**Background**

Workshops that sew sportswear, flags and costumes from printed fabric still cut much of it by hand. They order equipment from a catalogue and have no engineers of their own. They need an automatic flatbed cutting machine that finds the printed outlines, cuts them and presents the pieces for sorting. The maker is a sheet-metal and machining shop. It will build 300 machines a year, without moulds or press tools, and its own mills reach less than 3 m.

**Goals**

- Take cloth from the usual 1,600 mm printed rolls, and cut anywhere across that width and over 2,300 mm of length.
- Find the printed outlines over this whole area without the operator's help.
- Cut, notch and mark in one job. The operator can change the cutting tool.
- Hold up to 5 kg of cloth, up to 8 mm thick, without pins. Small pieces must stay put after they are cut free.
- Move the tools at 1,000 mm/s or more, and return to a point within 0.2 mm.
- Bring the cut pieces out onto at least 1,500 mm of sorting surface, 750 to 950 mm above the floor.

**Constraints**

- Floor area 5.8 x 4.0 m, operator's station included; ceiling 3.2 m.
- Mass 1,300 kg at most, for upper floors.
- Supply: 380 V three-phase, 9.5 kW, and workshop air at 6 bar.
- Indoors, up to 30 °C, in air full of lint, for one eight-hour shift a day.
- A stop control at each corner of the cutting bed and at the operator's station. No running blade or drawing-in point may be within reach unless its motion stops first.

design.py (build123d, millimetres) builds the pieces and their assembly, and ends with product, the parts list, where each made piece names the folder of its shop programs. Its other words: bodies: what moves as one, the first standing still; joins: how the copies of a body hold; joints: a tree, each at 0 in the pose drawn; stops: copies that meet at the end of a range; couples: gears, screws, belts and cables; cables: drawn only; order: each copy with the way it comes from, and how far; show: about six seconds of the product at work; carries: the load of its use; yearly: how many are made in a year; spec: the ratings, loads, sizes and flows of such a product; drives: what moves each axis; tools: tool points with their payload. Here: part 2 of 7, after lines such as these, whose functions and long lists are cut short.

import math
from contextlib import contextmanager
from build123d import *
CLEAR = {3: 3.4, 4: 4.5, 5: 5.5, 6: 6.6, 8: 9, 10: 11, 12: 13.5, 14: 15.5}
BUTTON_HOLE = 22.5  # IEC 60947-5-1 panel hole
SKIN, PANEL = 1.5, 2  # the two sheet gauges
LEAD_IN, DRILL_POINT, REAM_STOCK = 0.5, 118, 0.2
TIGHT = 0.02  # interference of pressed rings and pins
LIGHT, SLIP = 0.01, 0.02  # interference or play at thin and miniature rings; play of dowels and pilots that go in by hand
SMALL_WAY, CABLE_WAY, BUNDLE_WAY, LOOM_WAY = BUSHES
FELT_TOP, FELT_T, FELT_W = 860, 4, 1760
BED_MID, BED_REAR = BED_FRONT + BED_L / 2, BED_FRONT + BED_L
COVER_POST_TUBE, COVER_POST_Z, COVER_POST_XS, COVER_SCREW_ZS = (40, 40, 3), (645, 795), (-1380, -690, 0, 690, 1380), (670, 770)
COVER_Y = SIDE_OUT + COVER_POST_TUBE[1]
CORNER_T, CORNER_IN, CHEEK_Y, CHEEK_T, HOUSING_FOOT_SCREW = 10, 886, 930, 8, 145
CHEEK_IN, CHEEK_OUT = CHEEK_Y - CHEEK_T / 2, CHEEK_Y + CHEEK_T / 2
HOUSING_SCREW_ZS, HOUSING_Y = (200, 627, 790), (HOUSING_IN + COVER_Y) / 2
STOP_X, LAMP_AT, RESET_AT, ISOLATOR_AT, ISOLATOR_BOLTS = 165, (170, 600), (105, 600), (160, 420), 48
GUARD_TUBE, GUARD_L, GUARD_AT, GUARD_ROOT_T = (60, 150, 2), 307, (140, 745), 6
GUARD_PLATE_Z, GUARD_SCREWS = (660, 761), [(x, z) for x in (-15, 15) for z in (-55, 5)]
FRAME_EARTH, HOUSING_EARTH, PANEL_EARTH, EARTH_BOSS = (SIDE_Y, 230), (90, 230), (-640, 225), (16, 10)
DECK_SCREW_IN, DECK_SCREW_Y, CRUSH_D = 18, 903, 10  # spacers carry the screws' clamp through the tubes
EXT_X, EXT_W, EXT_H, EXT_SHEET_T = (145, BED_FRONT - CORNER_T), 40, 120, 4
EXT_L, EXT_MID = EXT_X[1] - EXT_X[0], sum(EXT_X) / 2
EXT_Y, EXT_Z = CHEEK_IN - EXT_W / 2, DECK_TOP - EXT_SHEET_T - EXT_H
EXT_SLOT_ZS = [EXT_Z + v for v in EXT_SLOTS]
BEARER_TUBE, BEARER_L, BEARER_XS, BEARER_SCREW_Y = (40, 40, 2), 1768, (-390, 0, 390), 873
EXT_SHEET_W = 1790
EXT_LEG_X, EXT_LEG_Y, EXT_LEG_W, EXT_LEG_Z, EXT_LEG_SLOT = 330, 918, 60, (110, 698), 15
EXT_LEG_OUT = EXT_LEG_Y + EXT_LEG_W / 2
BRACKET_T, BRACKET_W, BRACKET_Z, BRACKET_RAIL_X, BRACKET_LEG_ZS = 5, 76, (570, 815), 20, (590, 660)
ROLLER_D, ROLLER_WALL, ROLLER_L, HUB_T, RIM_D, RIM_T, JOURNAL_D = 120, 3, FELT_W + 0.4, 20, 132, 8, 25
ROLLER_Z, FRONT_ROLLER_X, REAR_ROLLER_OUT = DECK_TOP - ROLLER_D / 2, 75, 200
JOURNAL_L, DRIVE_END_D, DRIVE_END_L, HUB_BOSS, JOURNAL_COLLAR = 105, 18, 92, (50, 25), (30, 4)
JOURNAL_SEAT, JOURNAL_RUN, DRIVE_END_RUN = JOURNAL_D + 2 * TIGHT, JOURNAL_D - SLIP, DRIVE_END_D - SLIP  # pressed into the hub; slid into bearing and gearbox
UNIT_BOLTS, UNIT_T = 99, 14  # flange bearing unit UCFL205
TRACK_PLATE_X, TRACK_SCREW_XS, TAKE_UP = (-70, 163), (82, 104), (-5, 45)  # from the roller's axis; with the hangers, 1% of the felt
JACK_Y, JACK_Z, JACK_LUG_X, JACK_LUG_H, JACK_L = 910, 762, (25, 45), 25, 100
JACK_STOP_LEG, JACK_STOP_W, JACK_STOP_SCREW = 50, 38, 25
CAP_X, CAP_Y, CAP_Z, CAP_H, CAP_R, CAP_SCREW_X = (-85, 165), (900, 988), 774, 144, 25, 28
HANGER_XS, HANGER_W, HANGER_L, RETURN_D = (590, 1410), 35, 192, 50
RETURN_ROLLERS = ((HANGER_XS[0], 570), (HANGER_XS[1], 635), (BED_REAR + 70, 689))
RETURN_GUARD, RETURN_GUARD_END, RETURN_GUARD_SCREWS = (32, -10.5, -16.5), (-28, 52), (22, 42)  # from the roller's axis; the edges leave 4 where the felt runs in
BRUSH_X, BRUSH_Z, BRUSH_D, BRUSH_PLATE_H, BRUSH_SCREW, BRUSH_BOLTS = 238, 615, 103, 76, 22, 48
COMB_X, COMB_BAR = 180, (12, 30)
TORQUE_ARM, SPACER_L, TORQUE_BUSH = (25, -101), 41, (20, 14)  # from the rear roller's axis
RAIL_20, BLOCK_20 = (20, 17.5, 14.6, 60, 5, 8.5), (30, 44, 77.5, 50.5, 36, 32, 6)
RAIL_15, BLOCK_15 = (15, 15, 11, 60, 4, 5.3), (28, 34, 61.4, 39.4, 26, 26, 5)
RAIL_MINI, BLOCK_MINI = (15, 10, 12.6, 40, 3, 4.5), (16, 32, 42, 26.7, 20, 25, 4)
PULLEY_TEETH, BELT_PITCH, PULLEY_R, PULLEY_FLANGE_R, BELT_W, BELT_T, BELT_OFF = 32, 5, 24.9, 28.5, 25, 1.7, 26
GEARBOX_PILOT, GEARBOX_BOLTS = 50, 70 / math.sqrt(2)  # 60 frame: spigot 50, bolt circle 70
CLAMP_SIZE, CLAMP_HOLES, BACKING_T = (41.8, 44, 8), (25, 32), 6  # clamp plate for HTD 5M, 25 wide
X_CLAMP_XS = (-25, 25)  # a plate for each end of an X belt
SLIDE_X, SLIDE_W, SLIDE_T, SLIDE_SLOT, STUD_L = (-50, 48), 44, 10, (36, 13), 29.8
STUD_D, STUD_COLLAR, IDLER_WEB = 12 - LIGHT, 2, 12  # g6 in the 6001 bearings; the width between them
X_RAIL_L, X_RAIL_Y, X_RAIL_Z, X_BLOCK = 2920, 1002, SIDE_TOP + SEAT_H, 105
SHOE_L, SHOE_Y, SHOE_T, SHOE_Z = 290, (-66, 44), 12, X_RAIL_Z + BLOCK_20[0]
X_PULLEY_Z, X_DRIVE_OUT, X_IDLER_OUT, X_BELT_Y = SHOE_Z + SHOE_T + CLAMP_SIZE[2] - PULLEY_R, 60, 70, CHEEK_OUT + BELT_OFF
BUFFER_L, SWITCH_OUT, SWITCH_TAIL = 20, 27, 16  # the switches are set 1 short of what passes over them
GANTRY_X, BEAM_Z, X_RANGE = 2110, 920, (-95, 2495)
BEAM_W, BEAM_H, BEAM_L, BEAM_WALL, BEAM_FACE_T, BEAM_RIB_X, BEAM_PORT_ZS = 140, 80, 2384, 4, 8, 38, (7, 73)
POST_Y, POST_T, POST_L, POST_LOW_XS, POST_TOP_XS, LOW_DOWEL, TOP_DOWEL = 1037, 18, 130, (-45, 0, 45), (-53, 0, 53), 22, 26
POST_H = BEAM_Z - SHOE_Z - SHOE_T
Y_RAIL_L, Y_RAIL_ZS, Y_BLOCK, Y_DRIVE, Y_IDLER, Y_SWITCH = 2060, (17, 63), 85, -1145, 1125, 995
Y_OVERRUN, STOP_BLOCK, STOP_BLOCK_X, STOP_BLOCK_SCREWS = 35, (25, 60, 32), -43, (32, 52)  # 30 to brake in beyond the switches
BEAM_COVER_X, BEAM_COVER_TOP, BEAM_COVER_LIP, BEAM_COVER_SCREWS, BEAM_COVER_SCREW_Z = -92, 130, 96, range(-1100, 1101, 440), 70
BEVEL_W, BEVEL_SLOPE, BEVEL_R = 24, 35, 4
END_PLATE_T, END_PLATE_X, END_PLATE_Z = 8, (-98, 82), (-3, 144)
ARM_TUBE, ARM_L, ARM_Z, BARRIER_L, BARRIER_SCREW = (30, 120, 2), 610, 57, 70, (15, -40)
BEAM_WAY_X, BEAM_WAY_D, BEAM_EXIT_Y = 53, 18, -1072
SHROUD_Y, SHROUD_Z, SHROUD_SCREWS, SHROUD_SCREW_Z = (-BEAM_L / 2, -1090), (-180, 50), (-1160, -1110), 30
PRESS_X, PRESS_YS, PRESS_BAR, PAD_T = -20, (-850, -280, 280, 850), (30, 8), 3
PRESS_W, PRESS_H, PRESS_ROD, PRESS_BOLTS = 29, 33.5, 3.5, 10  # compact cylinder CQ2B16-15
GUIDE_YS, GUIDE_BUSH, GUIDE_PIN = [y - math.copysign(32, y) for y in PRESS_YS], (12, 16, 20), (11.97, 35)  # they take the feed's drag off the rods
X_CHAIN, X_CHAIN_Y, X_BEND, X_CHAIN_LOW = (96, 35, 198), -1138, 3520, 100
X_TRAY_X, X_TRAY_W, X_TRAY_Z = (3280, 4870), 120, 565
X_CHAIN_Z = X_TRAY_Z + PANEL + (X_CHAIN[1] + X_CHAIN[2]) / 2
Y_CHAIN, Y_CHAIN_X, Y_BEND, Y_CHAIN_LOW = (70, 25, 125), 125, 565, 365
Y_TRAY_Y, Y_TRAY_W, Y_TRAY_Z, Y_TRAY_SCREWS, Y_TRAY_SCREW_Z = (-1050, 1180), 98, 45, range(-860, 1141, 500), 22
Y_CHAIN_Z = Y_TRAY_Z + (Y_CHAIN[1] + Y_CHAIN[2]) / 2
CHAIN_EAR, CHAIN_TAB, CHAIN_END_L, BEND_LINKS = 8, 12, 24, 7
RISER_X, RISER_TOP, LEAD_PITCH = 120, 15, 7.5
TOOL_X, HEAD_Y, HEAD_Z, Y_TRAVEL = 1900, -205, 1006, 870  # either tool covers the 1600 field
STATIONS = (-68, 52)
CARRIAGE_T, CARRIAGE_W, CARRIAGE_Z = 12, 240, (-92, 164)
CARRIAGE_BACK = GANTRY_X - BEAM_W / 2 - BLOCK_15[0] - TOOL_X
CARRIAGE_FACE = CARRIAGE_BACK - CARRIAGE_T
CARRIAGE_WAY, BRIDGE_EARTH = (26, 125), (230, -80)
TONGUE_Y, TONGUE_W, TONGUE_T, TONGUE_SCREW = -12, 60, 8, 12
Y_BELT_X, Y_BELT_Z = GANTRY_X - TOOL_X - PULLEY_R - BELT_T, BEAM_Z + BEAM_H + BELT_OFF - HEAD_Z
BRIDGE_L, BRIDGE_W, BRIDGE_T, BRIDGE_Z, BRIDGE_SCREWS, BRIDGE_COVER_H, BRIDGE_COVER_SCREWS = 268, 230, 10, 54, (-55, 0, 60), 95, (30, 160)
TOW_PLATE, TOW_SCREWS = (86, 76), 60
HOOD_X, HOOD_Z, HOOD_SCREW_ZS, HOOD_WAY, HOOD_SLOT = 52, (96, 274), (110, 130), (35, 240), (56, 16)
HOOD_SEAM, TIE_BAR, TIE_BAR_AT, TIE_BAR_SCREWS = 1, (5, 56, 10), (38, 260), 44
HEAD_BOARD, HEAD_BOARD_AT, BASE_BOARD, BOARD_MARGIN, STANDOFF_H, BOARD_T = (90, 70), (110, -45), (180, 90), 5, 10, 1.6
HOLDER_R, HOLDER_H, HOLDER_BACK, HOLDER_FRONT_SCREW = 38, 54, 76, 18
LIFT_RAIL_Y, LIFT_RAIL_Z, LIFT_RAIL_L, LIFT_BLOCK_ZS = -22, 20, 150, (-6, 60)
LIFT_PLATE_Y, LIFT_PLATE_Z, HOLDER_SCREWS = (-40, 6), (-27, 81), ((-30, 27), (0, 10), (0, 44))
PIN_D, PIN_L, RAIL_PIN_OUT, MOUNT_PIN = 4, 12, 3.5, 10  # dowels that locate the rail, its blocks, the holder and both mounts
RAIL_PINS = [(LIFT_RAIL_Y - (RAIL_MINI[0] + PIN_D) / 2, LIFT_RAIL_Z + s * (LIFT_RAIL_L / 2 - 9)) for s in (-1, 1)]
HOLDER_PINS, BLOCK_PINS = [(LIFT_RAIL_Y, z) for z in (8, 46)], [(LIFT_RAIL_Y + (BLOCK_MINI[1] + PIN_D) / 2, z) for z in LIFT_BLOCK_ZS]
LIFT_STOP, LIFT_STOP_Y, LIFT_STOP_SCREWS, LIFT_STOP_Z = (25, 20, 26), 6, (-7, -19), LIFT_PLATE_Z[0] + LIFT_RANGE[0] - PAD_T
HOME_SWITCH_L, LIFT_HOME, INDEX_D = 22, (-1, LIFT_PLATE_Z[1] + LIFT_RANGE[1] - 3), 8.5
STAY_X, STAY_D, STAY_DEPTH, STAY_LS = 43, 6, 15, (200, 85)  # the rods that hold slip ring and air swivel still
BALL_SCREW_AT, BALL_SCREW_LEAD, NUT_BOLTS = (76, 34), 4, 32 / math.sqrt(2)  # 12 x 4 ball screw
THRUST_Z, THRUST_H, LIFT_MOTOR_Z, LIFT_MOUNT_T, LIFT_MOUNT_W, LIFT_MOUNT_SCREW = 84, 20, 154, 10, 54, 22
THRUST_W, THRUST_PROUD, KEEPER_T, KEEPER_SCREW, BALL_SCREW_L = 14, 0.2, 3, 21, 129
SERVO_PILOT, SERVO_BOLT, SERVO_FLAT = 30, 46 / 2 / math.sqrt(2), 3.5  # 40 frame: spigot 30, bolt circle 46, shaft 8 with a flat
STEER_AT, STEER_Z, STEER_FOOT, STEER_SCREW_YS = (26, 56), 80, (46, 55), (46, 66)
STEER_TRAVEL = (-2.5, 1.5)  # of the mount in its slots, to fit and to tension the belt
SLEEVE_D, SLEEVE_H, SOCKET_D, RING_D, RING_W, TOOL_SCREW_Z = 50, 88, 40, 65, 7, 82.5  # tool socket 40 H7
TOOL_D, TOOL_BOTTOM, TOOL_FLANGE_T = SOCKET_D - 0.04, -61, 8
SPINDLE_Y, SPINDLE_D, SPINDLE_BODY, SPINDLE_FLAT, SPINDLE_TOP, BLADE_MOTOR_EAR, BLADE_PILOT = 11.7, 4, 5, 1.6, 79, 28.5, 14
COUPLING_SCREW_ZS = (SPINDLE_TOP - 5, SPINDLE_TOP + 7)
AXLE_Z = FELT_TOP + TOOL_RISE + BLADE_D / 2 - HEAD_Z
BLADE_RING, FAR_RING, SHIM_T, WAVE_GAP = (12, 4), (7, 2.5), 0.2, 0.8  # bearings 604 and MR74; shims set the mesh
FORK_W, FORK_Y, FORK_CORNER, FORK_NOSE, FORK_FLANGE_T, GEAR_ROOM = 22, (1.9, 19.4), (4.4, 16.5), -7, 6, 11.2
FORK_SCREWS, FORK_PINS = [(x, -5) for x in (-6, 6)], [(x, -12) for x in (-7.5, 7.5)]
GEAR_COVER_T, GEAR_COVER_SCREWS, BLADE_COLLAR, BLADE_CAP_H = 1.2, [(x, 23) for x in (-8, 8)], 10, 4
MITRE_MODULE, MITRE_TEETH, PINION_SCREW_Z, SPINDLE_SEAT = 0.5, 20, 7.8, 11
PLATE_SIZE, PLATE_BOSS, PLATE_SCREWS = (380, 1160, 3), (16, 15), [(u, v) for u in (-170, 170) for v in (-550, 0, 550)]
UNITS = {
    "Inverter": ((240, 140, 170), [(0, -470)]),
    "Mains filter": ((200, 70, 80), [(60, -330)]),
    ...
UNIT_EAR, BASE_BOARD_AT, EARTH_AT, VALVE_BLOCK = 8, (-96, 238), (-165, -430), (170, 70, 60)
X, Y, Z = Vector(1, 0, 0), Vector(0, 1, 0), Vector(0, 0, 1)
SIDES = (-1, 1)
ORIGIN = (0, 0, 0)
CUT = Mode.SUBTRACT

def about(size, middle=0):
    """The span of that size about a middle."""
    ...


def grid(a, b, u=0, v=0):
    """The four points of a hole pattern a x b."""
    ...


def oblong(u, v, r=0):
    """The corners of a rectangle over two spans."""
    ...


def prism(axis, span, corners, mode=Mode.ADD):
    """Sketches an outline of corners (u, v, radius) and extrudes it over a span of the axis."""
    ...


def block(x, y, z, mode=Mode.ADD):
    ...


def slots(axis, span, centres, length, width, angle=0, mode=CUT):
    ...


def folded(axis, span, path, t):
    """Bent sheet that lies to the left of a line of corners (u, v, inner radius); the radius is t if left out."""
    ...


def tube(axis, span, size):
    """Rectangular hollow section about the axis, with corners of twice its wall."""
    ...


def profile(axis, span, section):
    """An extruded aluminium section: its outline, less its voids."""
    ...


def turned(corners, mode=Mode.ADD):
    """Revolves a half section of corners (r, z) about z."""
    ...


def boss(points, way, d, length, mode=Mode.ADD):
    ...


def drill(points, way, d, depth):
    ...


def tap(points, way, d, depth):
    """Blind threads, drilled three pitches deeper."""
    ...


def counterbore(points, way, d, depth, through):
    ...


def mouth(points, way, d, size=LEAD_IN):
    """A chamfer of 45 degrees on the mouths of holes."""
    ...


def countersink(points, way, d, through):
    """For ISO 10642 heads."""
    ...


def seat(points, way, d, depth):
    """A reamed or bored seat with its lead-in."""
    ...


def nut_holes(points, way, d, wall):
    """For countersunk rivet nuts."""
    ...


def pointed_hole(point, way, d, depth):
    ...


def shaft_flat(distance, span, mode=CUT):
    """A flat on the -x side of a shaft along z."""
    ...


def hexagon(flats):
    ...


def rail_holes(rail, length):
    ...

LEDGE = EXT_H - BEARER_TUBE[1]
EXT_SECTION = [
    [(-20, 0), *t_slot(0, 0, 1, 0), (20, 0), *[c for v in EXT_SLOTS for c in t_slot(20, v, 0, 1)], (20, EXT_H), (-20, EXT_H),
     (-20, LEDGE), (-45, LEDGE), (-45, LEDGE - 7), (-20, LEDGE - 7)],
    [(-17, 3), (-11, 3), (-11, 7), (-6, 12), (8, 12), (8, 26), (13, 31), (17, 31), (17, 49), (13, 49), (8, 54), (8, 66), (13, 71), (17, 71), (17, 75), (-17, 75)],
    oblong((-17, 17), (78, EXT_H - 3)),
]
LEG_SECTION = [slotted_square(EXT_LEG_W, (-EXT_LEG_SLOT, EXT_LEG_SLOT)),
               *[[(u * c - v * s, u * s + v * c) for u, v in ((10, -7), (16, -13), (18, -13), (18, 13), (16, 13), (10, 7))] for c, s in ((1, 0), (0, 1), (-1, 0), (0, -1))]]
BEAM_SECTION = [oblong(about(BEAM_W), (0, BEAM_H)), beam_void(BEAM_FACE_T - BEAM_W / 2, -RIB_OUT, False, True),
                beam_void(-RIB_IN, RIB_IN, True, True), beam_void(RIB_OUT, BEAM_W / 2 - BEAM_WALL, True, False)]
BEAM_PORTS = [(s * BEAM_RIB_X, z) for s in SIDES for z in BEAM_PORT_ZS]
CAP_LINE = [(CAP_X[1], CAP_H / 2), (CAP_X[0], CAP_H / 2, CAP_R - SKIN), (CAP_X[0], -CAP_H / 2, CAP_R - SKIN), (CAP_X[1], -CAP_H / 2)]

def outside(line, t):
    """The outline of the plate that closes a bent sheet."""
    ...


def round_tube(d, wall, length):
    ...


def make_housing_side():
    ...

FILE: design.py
def make_switch_side():
    with BuildPart() as p:
        add(make_housing_side())
        drill([(x, SKIN / 2, z) for x, z in (LAMP_AT, RESET_AT, ISOLATOR_AT)], -Y, BUTTON_HOLE, SKIN)
        drill([(x, SKIN / 2, z) for x, z in grid(ISOLATOR_BOLTS, ISOLATOR_BOLTS, *ISOLATOR_AT)], -Y, CLEAR[4], SKIN)
        drill([(GUARD_AT[0] + x, SKIN / 2, GUARD_AT[1] + z) for x, z in GUARD_SCREWS], -Y, CLEAR[8], SKIN)
    return p.part


def make_guard_arm():  # keeps people out of the gantry's sweep
    with BuildPart() as p:
        tube("y", (0, GUARD_L), GUARD_TUBE)
    return p.part


def make_guard_root():
    with BuildPart() as p:
        prism("y", (0, GUARD_ROOT_T), oblong(about(GUARD_TUBE[0]), about(GUARD_TUBE[1]), 4))
        drill([(x, 0, z) for x, z in GUARD_SCREWS], Y, CLEAR[6], GUARD_ROOT_T)
    return p.part


def make_guard_plate():  # leads a push on the guard arm into the frame
    with BuildPart() as p:
        block((CORNER_T, GUARD_AT[0] + GUARD_TUBE[0] / 2), (0, CORNER_T), GUARD_PLATE_Z)
        drill([(GUARD_AT[0] + x, 0, GUARD_AT[1] + z) for x, z in GUARD_SCREWS], Y, 6, CORNER_T)
        drill([(RETURN_ROLLERS[2][0] - BED_REAR, 0, RETURN_ROLLERS[2][1])], Y, 13, CORNER_T)  # driver access
    return p.part


def weld_boss(d, length):
    with BuildPart() as p:
        boss([ORIGIN], Z, d, length)
        drill([ORIGIN], Z, 6, length)
    return p.part


def make_earth_boss():
    return weld_boss(*EARTH_BOSS)


def make_plate_boss():
    return weld_boss(*PLATE_BOSS)


def make_x_chain_tray():
    floor = X_CHAIN_Y + COVER_Y + SKIN
    with BuildPart() as p:
        folded("x", (0, X_TRAY_X[1] - X_TRAY_X[0]), [(-X_TRAY_W, 35), (-X_TRAY_W, 0), (0, 0), (0, COVER_SCREW_ZS[0] + 15 - X_TRAY_Z)], PANEL)
        drill([(BED_MID + x - X_TRAY_X[0], 0, COVER_SCREW_ZS[0] - X_TRAY_Z) for x in COVER_POST_XS[2:]], -Y, CLEAR[6], PANEL)
        drill([(BED_REAR + CORNER_T / 2 - X_TRAY_X[0], 0, HOUSING_SCREW_ZS[1] - X_TRAY_Z)], -Y, 13, PANEL)  # clears a screw of the housing
        nut_holes([(X_BEND - X_CHAIN_LOW - CHAIN_END_L - CHAIN_TAB - X_TRAY_X[0], y, PANEL) for y in about(X_CHAIN[0] - 24, floor)], -Z, 4, PANEL)
    return p.part


def unit_screws(name):
    (length, _, _), places = UNITS[name]
    return [(x + s * (length / 2 + UNIT_EAR), y) for x, y in places for s in SIDES]


def board_holes(size, u=0, v=0):
    """In the corners, and midway along the output board."""
    length, width = [side - 2 * BOARD_MARGIN for side in size]
    return grid(length, width, u, v) + [(u, y) for y in about(width, v) if size == BASE_BOARD]


def make_electrical_plate():
    length, width, t = PLATE_SIZE
    with BuildPart() as p:
        prism("z", (0, t), oblong(about(length), about(width), 5))
        drill([(x, y, 0) for x, y in PLATE_SCREWS], Z, 7, t)
        drill([(x, y, 0) for name in UNITS for x, y in unit_screws(name)], Z, 4, t)
        drill([(x, y, 0) for x, y in board_holes(BASE_BOARD, *BASE_BOARD_AT)], Z, 3, t)
        drill([(*EARTH_AT, 0)], Z, CLEAR[6], t)
    return p.part


def bare_board(size):
    with BuildPart() as p:
        block(about(size[0]), about(size[1]), (0, BOARD_T))
        drill([(x, y, 0) for x, y in board_holes(size)], Z, 3.2, BOARD_T)
    return p.part


def make_output_board():
    return bare_board(BASE_BOARD)


def make_head_board():
    return bare_board(HEAD_BOARD)


# ---------------------------------------------------------------- extension and conveyor

def make_extension_rail():
    with BuildPart() as p:
        profile("x", about(EXT_L), EXT_SECTION)
        drill([(s * EXT_L / 4 + x, BEARER_SCREW_Y - EXT_Y, LEDGE) for s in SIDES for x in BEARER_XS], -Z, 4, 7)
    return p.part


def make_bearer():
    with BuildPart() as p:
        tube("y", about(BEARER_L), BEARER_TUBE)
        drill([(0, s * BEARER_SCREW_Y, BEARER_TUBE[1] / 2) for s in SIDES], -Z, CRUSH_D + 0.2, BEARER_TUBE[1])
    return p.part


def make_extension_sheet():
    with BuildPart() as p:
        block(about(EXT_L / 2 - 1), about(EXT_SHEET_W), (-EXT_SHEET_T, 0))
        countersink([(x, s * BEARER_SCREW_Y, 0) for x in BEARER_XS for s in SIDES], -Z, 4, EXT_SHEET_T)
    return p.part


def make_extension_leg():
    with BuildPart() as p:
        profile("z", (0, EXT_LEG_Z[1] - EXT_LEG_Z[0]), LEG_SECTION)
        tap([ORIGIN], Z, 12, 34)
    return p.part


BRACKET_SCREWS = ([(s * BRACKET_RAIL_X, CHEEK_IN, z) for s in SIDES for z in EXT_SLOT_ZS],
                  [(s * EXT_LEG_SLOT, EXT_LEG_OUT, z) for s in SIDES for z in BRACKET_LEG_ZS])


def make_leg_bracket():  # cranked outward, so that the leg clears the felt's return run
    crank = EXT_LEG_OUT - CHEEK_IN
    with BuildPart() as p:
        folded("x", about(BRACKET_W), [(0, BRACKET_Z[1] - EXT_Z), (0, -4), (crank, EXT_LEG_Z[1] + 2 - EXT_Z), (crank, BRACKET_Z[0] - EXT_Z)], BRACKET_T)
        drill([(x, y - CHEEK_IN, z - EXT_Z) for row in BRACKET_SCREWS for x, y, z in row], Y, CLEAR[6], BRACKET_T)
    return p.part


def make_roller_hanger():
    out = EXT_W / 2 + BRACKET_T
    with BuildPart() as p:
        folded("x", about(HANGER_W), [(out, -HANGER_L), (out, 0), (-16, 0)], BRACKET_T)
        drill([ORIGIN], -Z, CLEAR[6], BRACKET_T)
        slots("y", (EXT_W / 2, out), [(0, -102)], 150, CLEAR[8], 90)
    return p.part


def make_return_guard():  # a channel round the roller's free side; it is turned over for the roller that the felt runs over
    half, short, long = RETURN_GUARD
    with BuildPart() as p:
        folded("y", about(2 * (CHEEK_IN - CHEEK_T)), [(half, long), (half, half), (-half, half), (-half, short)], SKIN)
    return p.part


def make_return_guard_end():  # slotted to pass the roller's axle
    half, (low, high), way = RETURN_GUARD[0], RETURN_GUARD_END, 17
    with BuildPart() as p:
        block(about(2 * half), (-CHEEK_T, 0), (low, high))
        slots("y", (-CHEEK_T, 0), [(0, low)], way - 2 * low, way, 90)
        drill([(0, 0, z) for z in RETURN_GUARD_SCREWS], -Y, 8, CHEEK_T)
    return p.part


def make_tracking_plate():  # a jack screw slides it along its slots, and so sets the felt's tension and tracking
    face, height = CHEEK_T / 2, about(CAP_H - 2 * SKIN - 0.4, CAP_Z + 0.2 - ROLLER_Z)
    with BuildPart() as p:
        prism("y", about(CHEEK_T), oblong(TRACK_PLATE_X, height, 12))
        slots("y", about(CHEEK_T), [(0, 50)], 130, JOURNAL_D + 5, 90)
        first, last = [x + travel for x, travel in zip(TRACK_SCREW_XS, TAKE_UP)]
        slots("y", about(CHEEK_T), [((first + last) / 2, z - ROLLER_Z) for z in EXT_SLOT_ZS], last - first + CLEAR[6], CLEAR[6])
        drill([(x, face, 0) for x in about(UNIT_BOLTS)], -Y, CLEAR[14], CHEEK_T)
        tap([(CAP_SCREW_X, 0, height[1])], -Z, 4, 10)
    return p.part


def make_jack_lug():
    with BuildPart() as p:
        block(JACK_LUG_X, (CAP_Y[0] - JACK_Y, CHEEK_IN - JACK_Y), about(JACK_LUG_H))
        drill([(JACK_LUG_X[0], 0, 0)], X, 8, JACK_LUG_X[1] - JACK_LUG_X[0])
    return p.part


def make_jack_stop():  # an angle that spreads the jack screw's push over the end of the rail
    leg = JACK_STOP_LEG - BRACKET_T
    with BuildPart() as p:
        prism("y", about(JACK_STOP_W), [(-BRACKET_T, -BRACKET_T), (leg, -BRACKET_T), (leg, 0), (0, 0), (0, leg), (-BRACKET_T, leg)])
        drill([(JACK_STOP_SCREW, 0, -BRACKET_T)], Z, CLEAR[6], BRACKET_T)
    return p.part


def make_cap_wrap():
    with BuildPart() as p:
        folded("y", (CAP_Y[0] - CHEEK_Y, CAP_Y[1] - CHEEK_Y), CAP_LINE, SKIN)
        block((EXT_X[0] - FRONT_ROLLER_X - 2, CAP_X[1]), (CAP_Y[0] - CHEEK_Y, 1 - CHEEK_T / 2), about(CAP_H), CUT)
        drill([(CAP_SCREW_X, 0, CAP_H / 2)], -Z, CLEAR[4], CAP_H)
    return p.part


def make_cap_side():
    with BuildPart() as p:
        prism("y", about(SKIN), outside(CAP_LINE, SKIN))
    return p.part


def make_roller_tube():
    with BuildPart() as p:
        Cylinder(ROLLER_D / 2, ROLLER_L)
        Hole(ROLLER_D / 2 - ROLLER_WALL)
    return p.part


def make_roller_hub():  # its rim guides the felt; both hubs are reamed in line once they are welded in
    r, bore, c, (boss_d, boss_l) = ROLLER_D / 2 - ROLLER_WALL - 0.1, JOURNAL_D / 2, LEAD_IN, HUB_BOSS
    with BuildPart() as p:
        turned([(bore, -boss_l), (boss_d / 2 - 1, -boss_l), (boss_d / 2, 1 - boss_l), (boss_d / 2, 0), (r - 1, 0), (r, 1), (r, HUB_T - RIM_T), (RIM_D / 2, HUB_T - RIM_T),
                (RIM_D / 2, HUB_T - 1), (RIM_D / 2 - 1, HUB_T), (bore + c, HUB_T), (bore, HUB_T - c)])
    return p.part


def journal(*end):
    """The seat in the hub, the collar that it is pressed up to, and the length in the bearing."""
    seat_r, r, collar, foot, brim = JOURNAL_SEAT / 2, JOURNAL_RUN / 2, JOURNAL_COLLAR[0] / 2, -HUB_BOSS[1], HUB_T + JOURNAL_COLLAR[1]
    turned([(0, foot), (seat_r - 1, foot), (seat_r, foot + 1), (seat_r, HUB_T), (collar, HUB_T), (collar, brim), (r, brim), (r, JOURNAL_L - 1), (r - 1, JOURNAL_L), *end])


def make_roller_journal():
    with BuildPart() as p:
        journal((0, JOURNAL_L))
    return p.part


def make_drive_journal():
    end, top = DRIVE_END_RUN / 2, JOURNAL_L + DRIVE_END_L
    with BuildPart() as p:
        journal((end, JOURNAL_L), (end, top - 1), (end - 1, top), (0, top))
        slots("x", (DRIVE_END_D / 2 - 3.5, DRIVE_END_D), [(0, JOURNAL_L + DRIVE_END_L / 2)], 40, 6, 90)  # DIN 6885 key 6 x 6
    return p.part


def make_torque_spacer():
    with BuildPart() as p:
        boss([ORIGIN], Z, 20, SPACER_L)
        drill([ORIGIN], Z, CLEAR[8], SPACER_L)
    return p.part


def make_brush_plate():
    heel = EXT_LEG_X - EXT_LEG_W / 2 - BRUSH_X
    with BuildPart() as p:
        folded("z", about(BRUSH_PLATE_H), [(heel, 2 - EXT_LEG_W), (heel, 0), (COMB_X - BRUSH_X - 14, 0)], BRACKET_T)
        fillet(p.edges().filter_by(Axis.Y).group_by(Axis.X)[0], 10)
        drill([(heel, -EXT_LEG_W / 2 - EXT_LEG_SLOT, s * BRUSH_SCREW) for s in SIDES], -X, CLEAR[6], BRACKET_T)
        drill([ORIGIN], -Y, 20, BRACKET_T)
        drill([(0, 0, z) for z in about(BRUSH_BOLTS)], -Y, 5, BRACKET_T)
        drill([(COMB_X - BRUSH_X, 0, 0)], -Y, CLEAR[6], BRACKET_T)
    return p.part


COMB_L = 2 * (EXT_LEG_OUT - BRACKET_T)


def make_comb_strip():  # ties the brush plates, and shields the brush
    with BuildPart() as p:
        block(about(COMB_BAR[0]), about(COMB_L), about(COMB_BAR[1]))
        for s in SIDES:
            tap([(0, s * COMB_L / 2, 0)], Y * -s, 6, 13)
    return p.part


# ---------------------------------------------------------------- gantry

SHOE_SCREWS = [point for s in SIDES for point in grid(*BLOCK_20[4:6], s * X_BLOCK)]


def make_gantry_shoe():
    post = POST_Y - X_RAIL_Y
    with BuildPart() as p:
        prism("z", (0, SHOE_T), oblong(about(SHOE_L), SHOE_Y, 3))
        counterbore([(x, y, SHOE_T) for x, y in SHOE_SCREWS], -Z, 5, 5.4, SHOE_T)
        counterbore([(x, post, 0) for x in POST_LOW_XS], Z, 6, 6, SHOE_T)
        seat([(s * LOW_DOWEL, post, SHOE_T) for s in SIDES], -Z, 6 - TIGHT, SHOE_T)
        drill([(x, y, 0) for middle in X_CLAMP_XS for x, y in grid(*CLAMP_HOLES, middle, X_BELT_Y - X_RAIL_Y)], Z, 5, SHOE_T)
    return p.part


def make_gantry_post():
    with BuildPart() as p:
        block(about(POST_L), about(POST_T), (0, POST_H))
        tap([(x, 0, 0) for x in POST_LOW_XS], Z, 6, 13)
        tap([(x, 0, POST_H) for x in POST_TOP_XS], -Z, 8, 16)
        for x, z, way in ((LOW_DOWEL, 0, Z), (TOP_DOWEL, POST_H, -Z)):
            seat([(s * x, 0, z) for s in SIDES], way, 6.02, 12)
    return p.part


def make_clamp_backing():  # holds an X belt's end down in the teeth of its clamp
    with BuildPart() as p:
        prism("z", (0, BACKING_T), oblong(about(46), about(50), 3))
        drill([(x, y, 0) for x, y in grid(*CLAMP_HOLES)], Z, CLEAR[5], BACKING_T)
    return p.part


def make_idler_slide():
    with BuildPart() as p:
        prism("z", (0, SLIDE_T), oblong(SLIDE_X, about(SLIDE_W), 3))
        slots("z", (0, SLIDE_T), [(SLIDE_SLOT[0], s * SLIDE_SLOT[1]) for s in SIDES], 16, CLEAR[5])
        drill([ORIGIN], Z, 8, SLIDE_T)
        tap([(SLIDE_X[1], 0, SLIDE_T / 2)], -X, 5, 15)
    return p.part


def make_idler_stud():  # a slip fit; its screw clamps the inner rings and their spacer
    r = STUD_D / 2
    with BuildPart() as p:
        turned([(4.1, 0), (8, 0), (8, STUD_COLLAR), (r, STUD_COLLAR), (r, STUD_L - LEAD_IN), (r - LEAD_IN, STUD_L), (4.1, STUD_L)])
    return p.part


def make_idler_spacer():
    return round_tube(16, 1.9, IDLER_WEB)


def make_idler_pulley():  # a plain rim for the tips of the belt's teeth, and seats for two 6001 bearings
    bore = (28 - TIGHT) / 2
    half = [(12, IDLER_WEB / 2), (bore, IDLER_WEB / 2), (bore, 15 - LEAD_IN), (bore + LEAD_IN, 15), (PULLEY_FLANGE_R, 15), (PULLEY_FLANGE_R, 13.5), (PULLEY_R, 13.5)]
    with BuildPart() as p:
        turned(half + [(r, -z) for r, z in half[::-1]])
    return p.part


PRESS_SCREWS = [(PRESS_X + i * PRESS_BOLTS, y + i * PRESS_BOLTS) for y in (*PRESS_YS, *GUIDE_YS) for i in SIDES]
Y_IDLER_SCREWS = [(s * SLIDE_SLOT[1], Y_IDLER + SLIDE_SLOT[0]) for s in SIDES]
Y_STOPS = {s: TONGUE_Y + s * (TONGUE_W / 2 + Y_TRAVEL + Y_OVERRUN + BUFFER_L) for s in SIDES}
Y_STOP_SCREWS = [(-BEAM_RIB_X, Y_STOPS[s] + s * y) for s in SIDES for y in STOP_BLOCK_SCREWS]


def make_gantry_beam():
    front, back = about(BEAM_W)
    with BuildPart() as p:
        profile("y", about(BEAM_L), BEAM_SECTION)
        drill([(front, y, z) for y in rail_holes(RAIL_15, Y_RAIL_L) for z in Y_RAIL_ZS] + [(front, y, SHROUD_SCREW_Z) for y in SHROUD_SCREWS], X, 4, BEAM_FACE_T)
        drill([(front, s * Y_SWITCH, BEAM_H / 2) for s in SIDES], X, 8, BEAM_FACE_T)  # M8 x 1
        for ys, z in ((BEAM_COVER_SCREWS, BEAM_COVER_SCREW_Z), (Y_TRAY_SCREWS, Y_TRAY_SCREW_Z), (SHROUD_SCREWS, SHROUD_SCREW_Z)):
            drill([(back, y, z) for y in ys], -X, 4, BEAM_WALL)
        drill([(back, BEAM_EXIT_Y, BEAM_H / 2)], -X, CABLE_WAY, BEAM_WALL)
        drill([(x, y, 0) for x, y in PRESS_SCREWS], Z, 3, BEAM_WALL)
        tap([(x, y, BEAM_H) for x, y in Y_STOP_SCREWS], -Z, 5, 9.5)
        tap([(BEAM_RIB_X, BEAM_EXIT_Y, 0)], Z, 6, 9)  # earth
        for s in SIDES:
            drill([(x, s * POST_Y, 0) for x in POST_TOP_XS], Z, CLEAR[8], BEAM_WALL)
            drill([(x, s * POST_Y, BEAM_H) for x in POST_TOP_XS], -Z, 15, BEAM_WALL)  # driver access
            seat([(i * TOP_DOWEL, s * POST_Y, 0) for i in SIDES], Z, 6.02, BEAM_WALL)
            tap([(x, s * BEAM_L / 2, z) for x, z in BEAM_PORTS], Y * -s, 5, 12)
        prism("z", (0, BEAM_WALL), oblong(about(65), about(65, Y_DRIVE), 5.5), CUT)  # the gearbox comes up through here
        nut_holes([(x, y, BEAM_H) for x, y in Y_IDLER_SCREWS], -Z, 5, BEAM_WALL)
        drill([(0, Y_DRIVE, BEAM_H)], -Z, GEARBOX_PILOT + 0.1, BEAM_WALL)
        drill([(x, y, BEAM_H) for x, y in grid(GEARBOX_BOLTS, GEARBOX_BOLTS, 0, Y_DRIVE)], -Z, CLEAR[5], BEAM_WALL)
    return p.part


def make_beam_cover():
    drop = BEVEL_W * math.tan(math.radians(BEVEL_SLOPE))
    with BuildPart() as p:
        folded("y", about(BEAM_L - 2), [(BEAM_COVER_X, BEAM_COVER_LIP), (BEAM_COVER_X, BEAM_COVER_TOP - drop, BEVEL_R), (BEAM_COVER_X + BEVEL_W, BEAM_COVER_TOP, BEVEL_R),
                                        (BEAM_W / 2, BEAM_COVER_TOP, BEVEL_R), (BEAM_W / 2, BEAM_COVER_SCREW_Z - 8)], SKIN)
        drill([(BEAM_W / 2, y, BEAM_COVER_SCREW_Z) for y in BEAM_COVER_SCREWS], X, CLEAR[5], SKIN)
        drill([(x, y, BEAM_COVER_TOP) for x, y in Y_IDLER_SCREWS], Z, 9, SKIN)  # key access for tensioning the belt
    return p.part


def make_stop_block():  # its buffer meets the belt tongue
    width, length, height = STOP_BLOCK
    with BuildPart() as p:
        block(about(width), (0, length), about(height))
        tap([ORIGIN], Y, 6, 20)
        drill([(-BEAM_RIB_X - STOP_BLOCK_X, y, height / 2) for y in STOP_BLOCK_SCREWS], -Z, CLEAR[5], height)
    return p.part


def make_beam_end():
    face = END_PLATE_T / 2
    with BuildPart() as p:
        prism("y", about(END_PLATE_T), [(END_PLATE_X[0], END_PLATE_Z[0], 3), (END_PLATE_X[1], END_PLATE_Z[0], 3), (END_PLATE_X[1], END_PLATE_Z[1], 10),
                                        (END_PLATE_X[0] + 26, END_PLATE_Z[1], 10), (END_PLATE_X[0], END_PLATE_Z[1] - 22, 10)])
        drill([(x, face, z) for x, z in BEAM_PORTS] + [(0, face, BEAM_H + SLIDE_T / 2)], -Y, CLEAR[5], END_PLATE_T)
        drill([(s * BEAM_WAY_X, face, BEAM_H / 2) for s in SIDES], -Y, BEAM_WAY_D, END_PLATE_T)
    return p.part


def make_barrier_arm():
    w, _, wall = ARM_TUBE
    with BuildPart() as p:
        tube("x", about(ARM_L), ARM_TUBE)
        drill([(x, -w / 2, z - ARM_Z) for x, z in BEAM_PORTS], Y, CLEAR[5], wall)
        drill([(x, w / 2, z - ARM_Z) for x, z in BEAM_PORTS], -Y, 11, wall)  # driver access
        drill([(0, w / 2, BEAM_H + SLIDE_T / 2 - ARM_Z)], -Y, 11, w)  # reaches the belt's tension screw
        drill([(s * BEAM_WAY_X, -w / 2, BEAM_H / 2 - ARM_Z) for s in SIDES], Y, BEAM_WAY_D, wall)
        drill([(s * (ARM_L / 2 - BARRIER_SCREW[0]), -w / 2, BARRIER_SCREW[1]) for s in SIDES], Y, CLEAR[4], wall)
    return p.part


TOW_Z = X_CHAIN_Z + X_CHAIN[2] / 2 - BEAM_Z


def make_motor_shroud():  # covers the beam's near end up to the lip
    front, back = about(BEAM_W + 2 * PANEL)
    with BuildPart() as p:
        folded("z", (SHROUD_Z[0], BEAM_COVER_LIP), [(front, SHROUD_Y[1]), (front, SHROUD_Y[0]), (back, SHROUD_Y[0]), (back, SHROUD_Y[1])], PANEL)
        block((front, back), (SHROUD_Y[0], SHROUD_Y[0] + 16), (-6, BEAM_COVER_LIP), CUT)
        block((0, back), SHROUD_Y, (SHROUD_Z[1], BEAM_COVER_LIP), CUT)
        drill([(front, y, SHROUD_SCREW_Z) for y in SHROUD_SCREWS], X, CLEAR[4], back - front)
        drill([(back, Y_DRIVE, TOW_Z - LEAD_PITCH)], -X, SMALL_WAY, PANEL)
    return p.part


def make_cable_riser():  # tows the X chain and leads its cables up to the beam
    root, (near, far) = BEAM_W / 2 + PANEL, about(X_CHAIN[0] - 4, X_CHAIN_Y)
    with BuildPart() as p:
        folded("z", (SHROUD_Z[0], RISER_TOP), [(root, near), (RISER_X, near), (RISER_X, far), (root, far)], PANEL)
        prism("x", (root, RISER_X), oblong(about(X_CHAIN[0] - 32, X_CHAIN_Y), about(X_CHAIN[1] - 6, TOW_Z), 3), CUT)
        nut_holes([(RISER_X, X_CHAIN_Y, z) for z in about(X_CHAIN[1] + 2 * CHAIN_EAR, TOW_Z)], -X, 4, PANEL)
    return p.part


def make_y_chain_tray():
    floor = Y_TRAY_Z - PANEL
    with BuildPart() as p:
        folded("y", Y_TRAY_Y, [(PANEL, Y_TRAY_SCREW_Z - 12), (PANEL, floor, 3), (Y_TRAY_W, floor, 3), (Y_TRAY_W, floor + 18)], PANEL)
        drill([(0, y, Y_TRAY_SCREW_Z) for y in Y_TRAY_SCREWS], X, CLEAR[5], PANEL)
        nut_holes([(x, Y_BEND - Y_CHAIN_LOW - CHAIN_END_L - CHAIN_TAB, Y_TRAY_Z) for x in about(Y_CHAIN[0] - 24, Y_CHAIN_X - BEAM_W / 2)], -Z, 4, PANEL)
    return p.part


def make_presser_bar():
    with BuildPart() as p:
        block(about(PRESS_BAR[0]), about(FELT_W), about(PRESS_BAR[1]))
        countersink([(0, y, -PRESS_BAR[1] / 2) for y in PRESS_YS], Z, 4, PRESS_BAR[1])
        countersink([(0, y, -PRESS_BAR[1] / 2) for y in GUIDE_YS], Z, 5, PRESS_BAR[1])
    return p.part

def make_presser_pad():
    with BuildPart() as p:
        block(about(PRESS_BAR[0]), about(FELT_W), (-PAD_T, 0))
        drill([(0, y, 0) for y in (*PRESS_YS, *GUIDE_YS)], -Z, 13, PAD_T)
    return p.part


def make_guide_block():  # hangs from its origin
    with BuildPart() as p:
        block(about(PRESS_BAR[0]), about(PRESS_BAR[0]), (-PRESS_H, 0))
        seat([(0, 0, -PRESS_H)], Z, GUIDE_BUSH[1] - 2 * TIGHT, PRESS_H)
        counterbore([(s * PRESS_BOLTS, s * PRESS_BOLTS, -PRESS_H) for s in SIDES], Z, 3, 3.5, PRESS_H)
    return p.part


def make_guide_pin():
    with BuildPart() as p:
        boss([ORIGIN], Z, *GUIDE_PIN)
        chamfer(p.edges().filter_by(GeomType.CIRCLE), LEAD_IN)
        tap([ORIGIN], Z, 5, 11)
    return p.part


# ---------------------------------------------------------------- head

CARRIAGE_SCREWS = [point for s in SIDES for z in Y_RAIL_ZS for point in grid(*BLOCK_15[4:6], s * Y_BLOCK, BEAM_Z + z - HEAD_Z)]
LIFT_BLOCK_SCREWS = [point for z in LIFT_BLOCK_ZS for point in grid(BLOCK_MINI[5], BLOCK_MINI[4], LIFT_RAIL_Y, z)]
LIFT_MOUNT_ZS = (THRUST_Z + THRUST_H / 2, LIFT_MOTOR_Z - LIFT_MOUNT_T / 2)
MOUNT_PINS = [(BALL_SCREW_AT[1] + s * MOUNT_PIN, z) for s in SIDES for z in LIFT_MOUNT_ZS]
LIFT_PLATE_BACK = CARRIAGE_FACE - BLOCK_MINI[0]
BRIDGE_CHAIN = (GANTRY_X + Y_CHAIN_X - TOOL_X - CARRIAGE_BACK, BEAM_Z + Y_CHAIN_Z + Y_CHAIN[2] / 2 - HEAD_Z - BRIDGE_Z)


def make_carriage_plate():
    with BuildPart() as p:
        prism("x", (0, CARRIAGE_T), oblong(about(CARRIAGE_W), CARRIAGE_Z, 3))
        counterbore([(0, y, z) for y, z in CARRIAGE_SCREWS], X, 4, 4.4, CARRIAGE_T)
        drill([(0, y, BRIDGE_Z + BRIDGE_T / 2) for y in BRIDGE_SCREWS], X, CLEAR[5], CARRIAGE_T)
        drill([(0, TONGUE_Y + s * TONGUE_SCREW, 0) for s in SIDES], X, CLEAR[4], CARRIAGE_T)
        drill([(0, *CARRIAGE_WAY)], X, LOOM_WAY, CARRIAGE_T)
        for y in STATIONS:
            drill([(0, y + LIFT_RAIL_Y, LIFT_RAIL_Z + z) for z in rail_holes(RAIL_MINI, LIFT_RAIL_L)], X, 3, CARRIAGE_T)
            drill([(0, y + BALL_SCREW_AT[1] + s * LIFT_MOUNT_SCREW, z) for s in SIDES for z in LIFT_MOUNT_ZS], X, CLEAR[4], CARRIAGE_T)
            seat([(0, y + v, z) for v, z in RAIL_PINS + MOUNT_PINS], X, PIN_D - TIGHT, CARRIAGE_T)
            drill([(0, y + LIFT_STOP_Y, LIFT_STOP_Z + z) for z in LIFT_STOP_SCREWS], X, 5, CARRIAGE_T)
            drill([(0, y + LIFT_HOME[0], LIFT_HOME[1])], X, 8, CARRIAGE_T)  # M8 x 1
        for s in SIDES:
            tap([(CARRIAGE_T / 2, s * CARRIAGE_W / 2, z) for z in HOOD_SCREW_ZS], Y * -s, 4, 8)
    return p.part


def make_belt_tongue():  # reaches under the beam's cover to the Y belt
    reach, half, top = Y_BELT_X - CARRIAGE_BACK, TONGUE_T / 2, Y_BELT_Z + CLAMP_SIZE[1] / 2
    with BuildPart() as p:
        prism("y", about(TONGUE_W), [(0, -half), (reach, -half), (reach, top), (reach - 16, top), (reach - 16, half), (0, half)])
        tap([(0, s * TONGUE_SCREW, 0) for s in SIDES], X, 4, 10)
        tap([(reach, y, z) for y, z in grid(*CLAMP_HOLES, 0, Y_BELT_Z)], -X, 5, 10)
    return p.part


def make_bridge_plate():
    with BuildPart() as p:
        block((0, BRIDGE_L), about(BRIDGE_W), (0, BRIDGE_T))
        tap([(0, y, BRIDGE_T / 2) for y in BRIDGE_SCREWS], X, 5, 15)
        drill([(x, y, 0) for x, y in board_holes(HEAD_BOARD, *HEAD_BOARD_AT)], Z, 3, BRIDGE_T)
        drill([(*BRIDGE_EARTH, 0)], Z, 6, BRIDGE_T)
        tap([(x, BRIDGE_W / 2, BRIDGE_T / 2) for x in about(TOW_SCREWS, BRIDGE_CHAIN[0])], -Y, 4, 10)
        for s in SIDES:
            tap([(x, s * BRIDGE_W / 2, BRIDGE_T / 2) for x in BRIDGE_COVER_SCREWS], Y * -s, 4, 8)
    return p.part


BRIDGE_LINE = [(BRIDGE_W / 2 + PANEL, 0), (BRIDGE_W / 2 + PANEL, BRIDGE_COVER_H + 10, PANEL), (-BRIDGE_W / 2 - PANEL, BRIDGE_COVER_H + 10, PANEL), (-BRIDGE_W / 2 - PANEL, 0)]


def make_bridge_cover():  # notched round the tow plate, so that it lifts off the wired head
    side = BRIDGE_W / 2 + PANEL
    with BuildPart() as p:
        folded("x", (0.5, BRIDGE_L + 0.5), BRIDGE_LINE, PANEL)
        drill([(x, side, BRIDGE_T / 2) for x in BRIDGE_COVER_SCREWS], -Y, CLEAR[4], 2 * side)
        block((BRIDGE_CHAIN[0] - TOW_PLATE[0] / 2 - 1, BRIDGE_L + 1), (0, side), (0, TOW_PLATE[1] + 1), CUT)
    return p.part


def make_tow_plate():  # tows the Y chain
    width, height = TOW_PLATE
    with BuildPart() as p:
        prism("y", (0, PANEL), oblong(about(width), (0, height), 2))
        prism("y", (0, PANEL), oblong(about(Y_CHAIN[0] - 32), about(Y_CHAIN[1] - 6, BRIDGE_CHAIN[1]), 2), CUT)
        nut_holes([(0, PANEL, z) for z in about(Y_CHAIN[1] + 2 * CHAIN_EAR, BRIDGE_CHAIN[1])], -Y, 4, PANEL)
        drill([(x, 0, BRIDGE_T / 2) for x in about(TOW_SCREWS)], Y, CLEAR[4], PANEL)
    return p.part


def make_bridge_back():
    with BuildPart() as p:
        prism("x", (0, PANEL), outside(BRIDGE_LINE, PANEL))
    return p.part


def hood_half(s):
    """The near (-1) or far (1) half, up to the seam between the two stations."""
    side = s * (CARRIAGE_W / 2 + SKIN)
    folded("z", (HOOD_Z[0], HOOD_Z[1] - SKIN), [(CARRIAGE_BACK, side), (HOOD_X, side, 5), (HOOD_X, s * HOOD_SEAM / 2)][::s], SKIN)
    drill([(CARRIAGE_FACE + CARRIAGE_T / 2, side, z) for z in HOOD_SCREW_ZS], Y * -s, CLEAR[4], SKIN)
    top = HOOD_Z[1] - SKIN
    prism("y", about(2 * abs(side)), [(CARRIAGE_BACK, top), (CARRIAGE_BACK - SKIN, top), (CARRIAGE_BACK, top - SKIN)], CUT)  # clears the lid's bend


def make_head_hood():
    with BuildPart() as p:
        hood_half(1)
        slots("x", (HOOD_X, HOOD_X + SKIN), [HOOD_WAY], *HOOD_SLOT)
        drill([(HOOD_X, y, TIE_BAR_AT[1]) for y in about(TIE_BAR_SCREWS, TIE_BAR_AT[0])], X, CLEAR[4], SKIN)
    return p.part


def make_near_hood():
    with BuildPart() as p:
        hood_half(-1)
    return p.part


def make_tie_bar():  # the leads are tied to it where they leave the hood
    t, length, height = TIE_BAR
    with BuildPart() as p:
        block((0, t), about(length), about(height))
        drill([(0, y, 0) for y in about(TIE_BAR_SCREWS)], X, 4, t)
    return p.part


def make_hood_lid():
    with BuildPart() as p:
        folded("y", about(CARRIAGE_W + 2 * SKIN), [(CARRIAGE_BACK + SKIN, CARRIAGE_Z[1] - 2), (CARRIAGE_BACK + SKIN, HOOD_Z[1] + SKIN), (HOOD_X, HOOD_Z[1] + SKIN)], SKIN)
        fillet(p.edges().filter_by(Axis.Z).group_by(Axis.X)[0], 6.5)
    return p.part


def make_lift_plate():
    t = LIFT_PLATE_BACK - HOLDER_BACK
    with BuildPart() as p:
        prism("x", (0, t), oblong(LIFT_PLATE_Y, LIFT_PLATE_Z, 2))
        counterbore([(0, y, z) for y, z in LIFT_BLOCK_SCREWS], X, 3, 3.4, t)
        drill([(0, y, z) for y, z in HOLDER_SCREWS], X, CLEAR[5], t)
        seat([(0, y, z) for y, z in HOLDER_PINS + BLOCK_PINS], X, PIN_D - TIGHT, t)
    return p.part


def make_lift_stop():  # the lift plate lands on its pad
    depth, width, height = LIFT_STOP
    with BuildPart() as p:
        block((-depth, 0), about(width), (-height, 0))
        drill([(0, 0, z) for z in LIFT_STOP_SCREWS], -X, CLEAR[5], depth)
    return p.part


def pin_holes(points, way):
    """For the free halves of dowels."""
    seat(points, way, PIN_D + SLIP, PIN_L / 2 + 1)
    drill(points, way, PIN_D - REAM_STOCK, PIN_L / 2 + 2)


def make_tool_holder():
    r, nose, lug, bend = HOLDER_R, HOLDER_R - 12, about(40, BALL_SCREW_AT[1]), 6.5
    with BuildPart() as p:
        prism("z", (0, HOLDER_H), [(-r, -nose), (-nose, -r), (HOLDER_BACK, -r), (HOLDER_BACK, lug[0], bend), (HOLDER_BACK + 16, lug[0], 2), (HOLDER_BACK + 16, lug[1], 2),
                                   (STEER_FOOT[1] + 3, 2 * r, 2), (STEER_FOOT[0] - 6, 2 * r, 2), (STEER_FOOT[0] - 6, r, bend), (-nose, r), (-r, nose)])
        drill([ORIGIN], Z, RING_D - 4, HOLDER_H)
        seat([ORIGIN], Z, RING_D - LIGHT, RING_W)
        seat([(0, 0, HOLDER_H)], -Z, RING_D - LIGHT, RING_W)
        drill([(*BALL_SCREW_AT, 0)], Z, 24.5, HOLDER_H)  # the nut centres itself on its screw
        tap([(x, y, 0) for x, y in grid(NUT_BOLTS, NUT_BOLTS, *BALL_SCREW_AT)], Z, 4, 12)
        tap([(sum(STEER_FOOT) / 2, y, HOLDER_H) for y in STEER_SCREW_YS], -Z, 4, 11)
        tap([(HOLDER_BACK, y, z) for y, z in HOLDER_SCREWS], -X, 5, 14)
        tap([(-r, s * HOLDER_FRONT_SCREW, HOLDER_H / 2) for s in SIDES], X, 4, 8)
        pin_holes([(HOLDER_BACK, y, z) for y, z in HOLDER_PINS], -X)
        seat([(STAY_X, 0, HOLDER_H)], -Z, STAY_D - 2 * TIGHT, STAY_DEPTH)
        drill([(0, r, HOLDER_H / 2)], -Y, 8, r - SLEEVE_D / 2)  # M8 x 1
    return p.part


def lift_mount(height):
    back = CARRIAGE_FACE - BALL_SCREW_AT[0]
    prism("z", (0, height), oblong((-20, back), about(LIFT_MOUNT_W), 1))
    tap([(back, s * LIFT_MOUNT_SCREW, height / 2) for s in SIDES], -X, 4, 10)
    pin_holes([(back, s * MOUNT_PIN, height / 2) for s in SIDES], -X)


def make_thrust_housing():  # seat for a 3200 bearing
    with BuildPart() as p:
        lift_mount(THRUST_H)
        drill([ORIGIN], Z, 25, THRUST_H)
        seat([(0, 0, THRUST_H)], -Z, 30 - TIGHT, THRUST_W - THRUST_PROUD)
        tap([(0, s * KEEPER_SCREW, THRUST_H) for s in SIDES], -Z, 4, 10)
    return p.part


def make_bearing_keeper():  # clamps the outer ring against the cut's thrust
    with BuildPart() as p:
        prism("z", (0, KEEPER_T), oblong(about(36), about(LIFT_MOUNT_W), 6))
        drill([ORIGIN], Z, 25, KEEPER_T)
        drill([(0, s * KEEPER_SCREW, 0) for s in SIDES], Z, CLEAR[4], KEEPER_T)
    return p.part


def make_lift_motor_plate():
    with BuildPart() as p:
        lift_mount(LIFT_MOUNT_T)
        seat([(0, 0, LIFT_MOUNT_T)], -Z, SERVO_PILOT, LIFT_MOUNT_T)
        drill([(s * SERVO_BOLT, -s * SERVO_BOLT, 0) for s in SIDES], Z, 4, LIFT_MOUNT_T)
    return p.part


def make_steering_mount():
    foot, height, deck = [x - STEER_AT[0] for x in STEER_FOOT], STEER_Z - HOLDER_H, 8
    with BuildPart() as p:
        block((-20.5, foot[1]), about(41), (-deck, 0))
        block(foot, about(41), (-height, 0))
        seat([ORIGIN], -Z, SERVO_PILOT, deck)
        drill([(s * SERVO_BOLT, -s * SERVO_BOLT, 0) for s in SIDES], -Z, 4, deck)
        inward, outward = STEER_TRAVEL
        slots("z", (-height, 0), [(sum(foot) / 2, y - STEER_AT[1] - (inward + outward) / 2) for y in STEER_SCREW_YS], outward - inward + CLEAR[4], CLEAR[4], 90)
    return p.part


def make_steering_sleeve():  # a push fit in its bearings
    r, bore, c = (SLEEVE_D - LIGHT) / 2, SOCKET_D / 2, LEAD_IN
    with BuildPart() as p:
        turned([(bore, -5), (r + 2, -5), (r + 2, 0), (r, 0), (r, SLEEVE_H - c), (r - c, SLEEVE_H), (bore + 1, SLEEVE_H), (bore, SLEEVE_H - 1)])
        drill([(0, 0, TOOL_SCREW_Z)], -X, 5, SLEEVE_D)
        drill([(0, 0, HOLDER_H / 2)], Y, INDEX_D, SLEEVE_D)  # the home switch finds this
    return p.part


def stay_rod(length):
    with BuildPart() as p:
        boss([ORIGIN], Z, STAY_D, length)
    return p.part


def make_long_stay():
    return stay_rod(STAY_LS[0])


def make_short_stay():
    return stay_rod(STAY_LS[1])


def tool_shank(flange_r):
    """The half section that fits the socket, from its lower end up."""
    r, top = TOOL_D / 2, SLEEVE_H + TOOL_FLANGE_T
    return [(r - 1, TOOL_BOTTOM), (r, TOOL_BOTTOM + 1), (r, SLEEVE_H), (flange_r, SLEEVE_H), (flange_r, top - LEAD_IN), (flange_r - LEAD_IN, top), (0, top)]


def tool_dimple(z=TOOL_SCREW_Z):
    """The sleeve's set screw enters it, and so clocks the edge and locks the tool in."""
    pointed_hole((-TOOL_D / 2, 0, z), X, 5.2, 2.6)


def make_rotary_body():
    top = SLEEVE_H + TOOL_FLANGE_T
    with BuildPart() as p:
        turned([(0, TOOL_BOTTOM), *tool_shank(34)])
        drill([(0, SPINDLE_Y, TOOL_BOTTOM)], Z, 9, top - TOOL_BOTTOM)
        pointed_hole((0, SPINDLE_Y, top), -Z, BLADE_PILOT - REAM_STOCK, 55)  # for the coupling
        seat([(0, SPINDLE_Y, top)], -Z, BLADE_PILOT + SLIP, 5)  # for the motor's pilot
        drill([(0, SPINDLE_Y, COUPLING_SCREW_ZS[0])], -X, CLEAR[3], TOOL_D / 2)  # key access
        tool_dimple()
        drill([(s * BLADE_MOTOR_EAR, SPINDLE_Y, top) for s in SIDES], -Z, 3, TOOL_FLANGE_T)
        tap([(x, y, TOOL_BOTTOM) for x, y in FORK_SCREWS], Z, 4, 12)
        pin_holes([(x, y, TOOL_BOTTOM) for x, y in FORK_PINS], Z)
    return p.part


FORK_TOP, FAR_RING_Y = TOOL_BOTTOM - AXLE_Z, FORK_CORNER[1] + 0.1  # from the blade's centre
SPINDLE_FOOT, SPINDLE_SHOULDER = 0.35 * MITRE_MODULE * MITRE_TEETH, FORK_TOP - WAVE_GAP
SPINDLE_L = SPINDLE_TOP - AXLE_Z - SPINDLE_FOOT
SPINDLE_ENDS = ((0, SPINDLE_SHOULDER - SPINDLE_FOOT), (SPINDLE_L - 9, SPINDLE_L))
SPINDLE_FLATS = ((0, 7), (SPINDLE_L - 8, SPINDLE_L))  # for the pinion and the coupling
AXLE_ENDS, AXLE_THREAD_L, AXLE_SOCKET = ((-8.5, SPINDLE_Y - SPINDLE_FOOT), (FAR_RING_Y - 0.2, FORK_Y[1])), 6, (2, 2.5)


def make_blade_fork():  # a closed gear case that passes through the socket; origin on the blade's centre
    half, (flat, shoulder), (ring, width) = FORK_W / 2, FORK_CORNER, BLADE_RING
    with BuildPart() as p:
        prism("z", (FORK_NOSE, FORK_TOP), [(-half, -shoulder), (half, -shoulder), (half, shoulder), (flat, FORK_Y[1]), (-flat, FORK_Y[1]), (-half, shoulder)])
        block(about(FORK_W), (-shoulder, FORK_Y[0]), (FORK_NOSE, FORK_TOP - FORK_FLANGE_T), CUT)
        drill([(0, FORK_Y[0], 0)], Y, ring - LIGHT, width)
        mouth([(0, FORK_Y[0], 0)], Y, ring - LIGHT, 0.3)
        drill([(0, FORK_Y[0], 0)], Y, GEAR_ROOM, shoulder - FORK_Y[0])
        drill([(0, FORK_Y[0], 0)], Y, FAR_RING[0] - LIGHT, FORK_Y[1])
        seat([(0, SPINDLE_Y, FORK_TOP)], -Z, ring + LIGHT, FORK_TOP - SPINDLE_SEAT)
        pointed_hole((0, SPINDLE_Y, FORK_TOP), -Z, GEAR_ROOM, FORK_TOP - SPINDLE_FOOT - 0.8)
        drill([(x, y, FORK_TOP) for x, y in FORK_SCREWS], -Z, CLEAR[4], FORK_FLANGE_T)
        seat([(x, y, FORK_TOP) for x, y in FORK_PINS], -Z, PIN_D - TIGHT, FORK_FLANGE_T)
        tap([(x, FORK_Y[0], z) for x, z in GEAR_COVER_SCREWS], Y, 3, 6)
    return p.part


def make_gear_cover():  # keeps the blade's bearing in, and the lint off its seal
    with BuildPart() as p:
        prism("y", (-GEAR_COVER_T, 0), oblong(about(FORK_W), (FORK_NOSE, GEAR_COVER_SCREWS[0][1] + 4), 2))
        drill([ORIGIN], -Y, BLADE_COLLAR + 0.6, GEAR_COVER_T)
        drill([(x, 0, z) for x, z in GEAR_COVER_SCREWS], -Y, 3.2, GEAR_COVER_T)
    return p.part


def make_blade_spindle():
    with BuildPart() as p:
        boss([ORIGIN], Z, SPINDLE_D - LIGHT, SPINDLE_L)
        boss([(0, 0, SPINDLE_ENDS[0][1])], Z, SPINDLE_BODY, SPINDLE_ENDS[1][0] - SPINDLE_ENDS[0][1])
        for span in SPINDLE_FLATS:
            shaft_flat(SPINDLE_FLAT, span)
    return p.part


def make_spindle_spacer():  # between the outer rings
    return round_tube(BLADE_RING[0] - 0.5, 1, SPINDLE_SHOULDER - SPINDLE_SEAT - 2 * BLADE_RING[1])


def make_blade_axle():  # its M4 nut clamps blade, hub, bearing and gear; a key in the other end holds it
    (foot, low), (high, top) = AXLE_ENDS
    r, body, (key, depth) = (SPINDLE_D - LIGHT) / 2, SPINDLE_BODY / 2, AXLE_SOCKET
    with BuildPart() as p:
        turned([(0, foot), (r - 0.4, foot), (r, foot + 0.4), (r, low), (body, low), (body, high), (r, high), (r, top - 0.3), (r - 0.3, top), (0, top)])
        shaft_flat(SPINDLE_FLAT, AXLE_ENDS[0])
        pointed_hole((0, 0, top), -Z, key - 0.05, depth + 0.5)
        prism("z", (top - depth, top), hexagon(key), CUT)
    return p.part
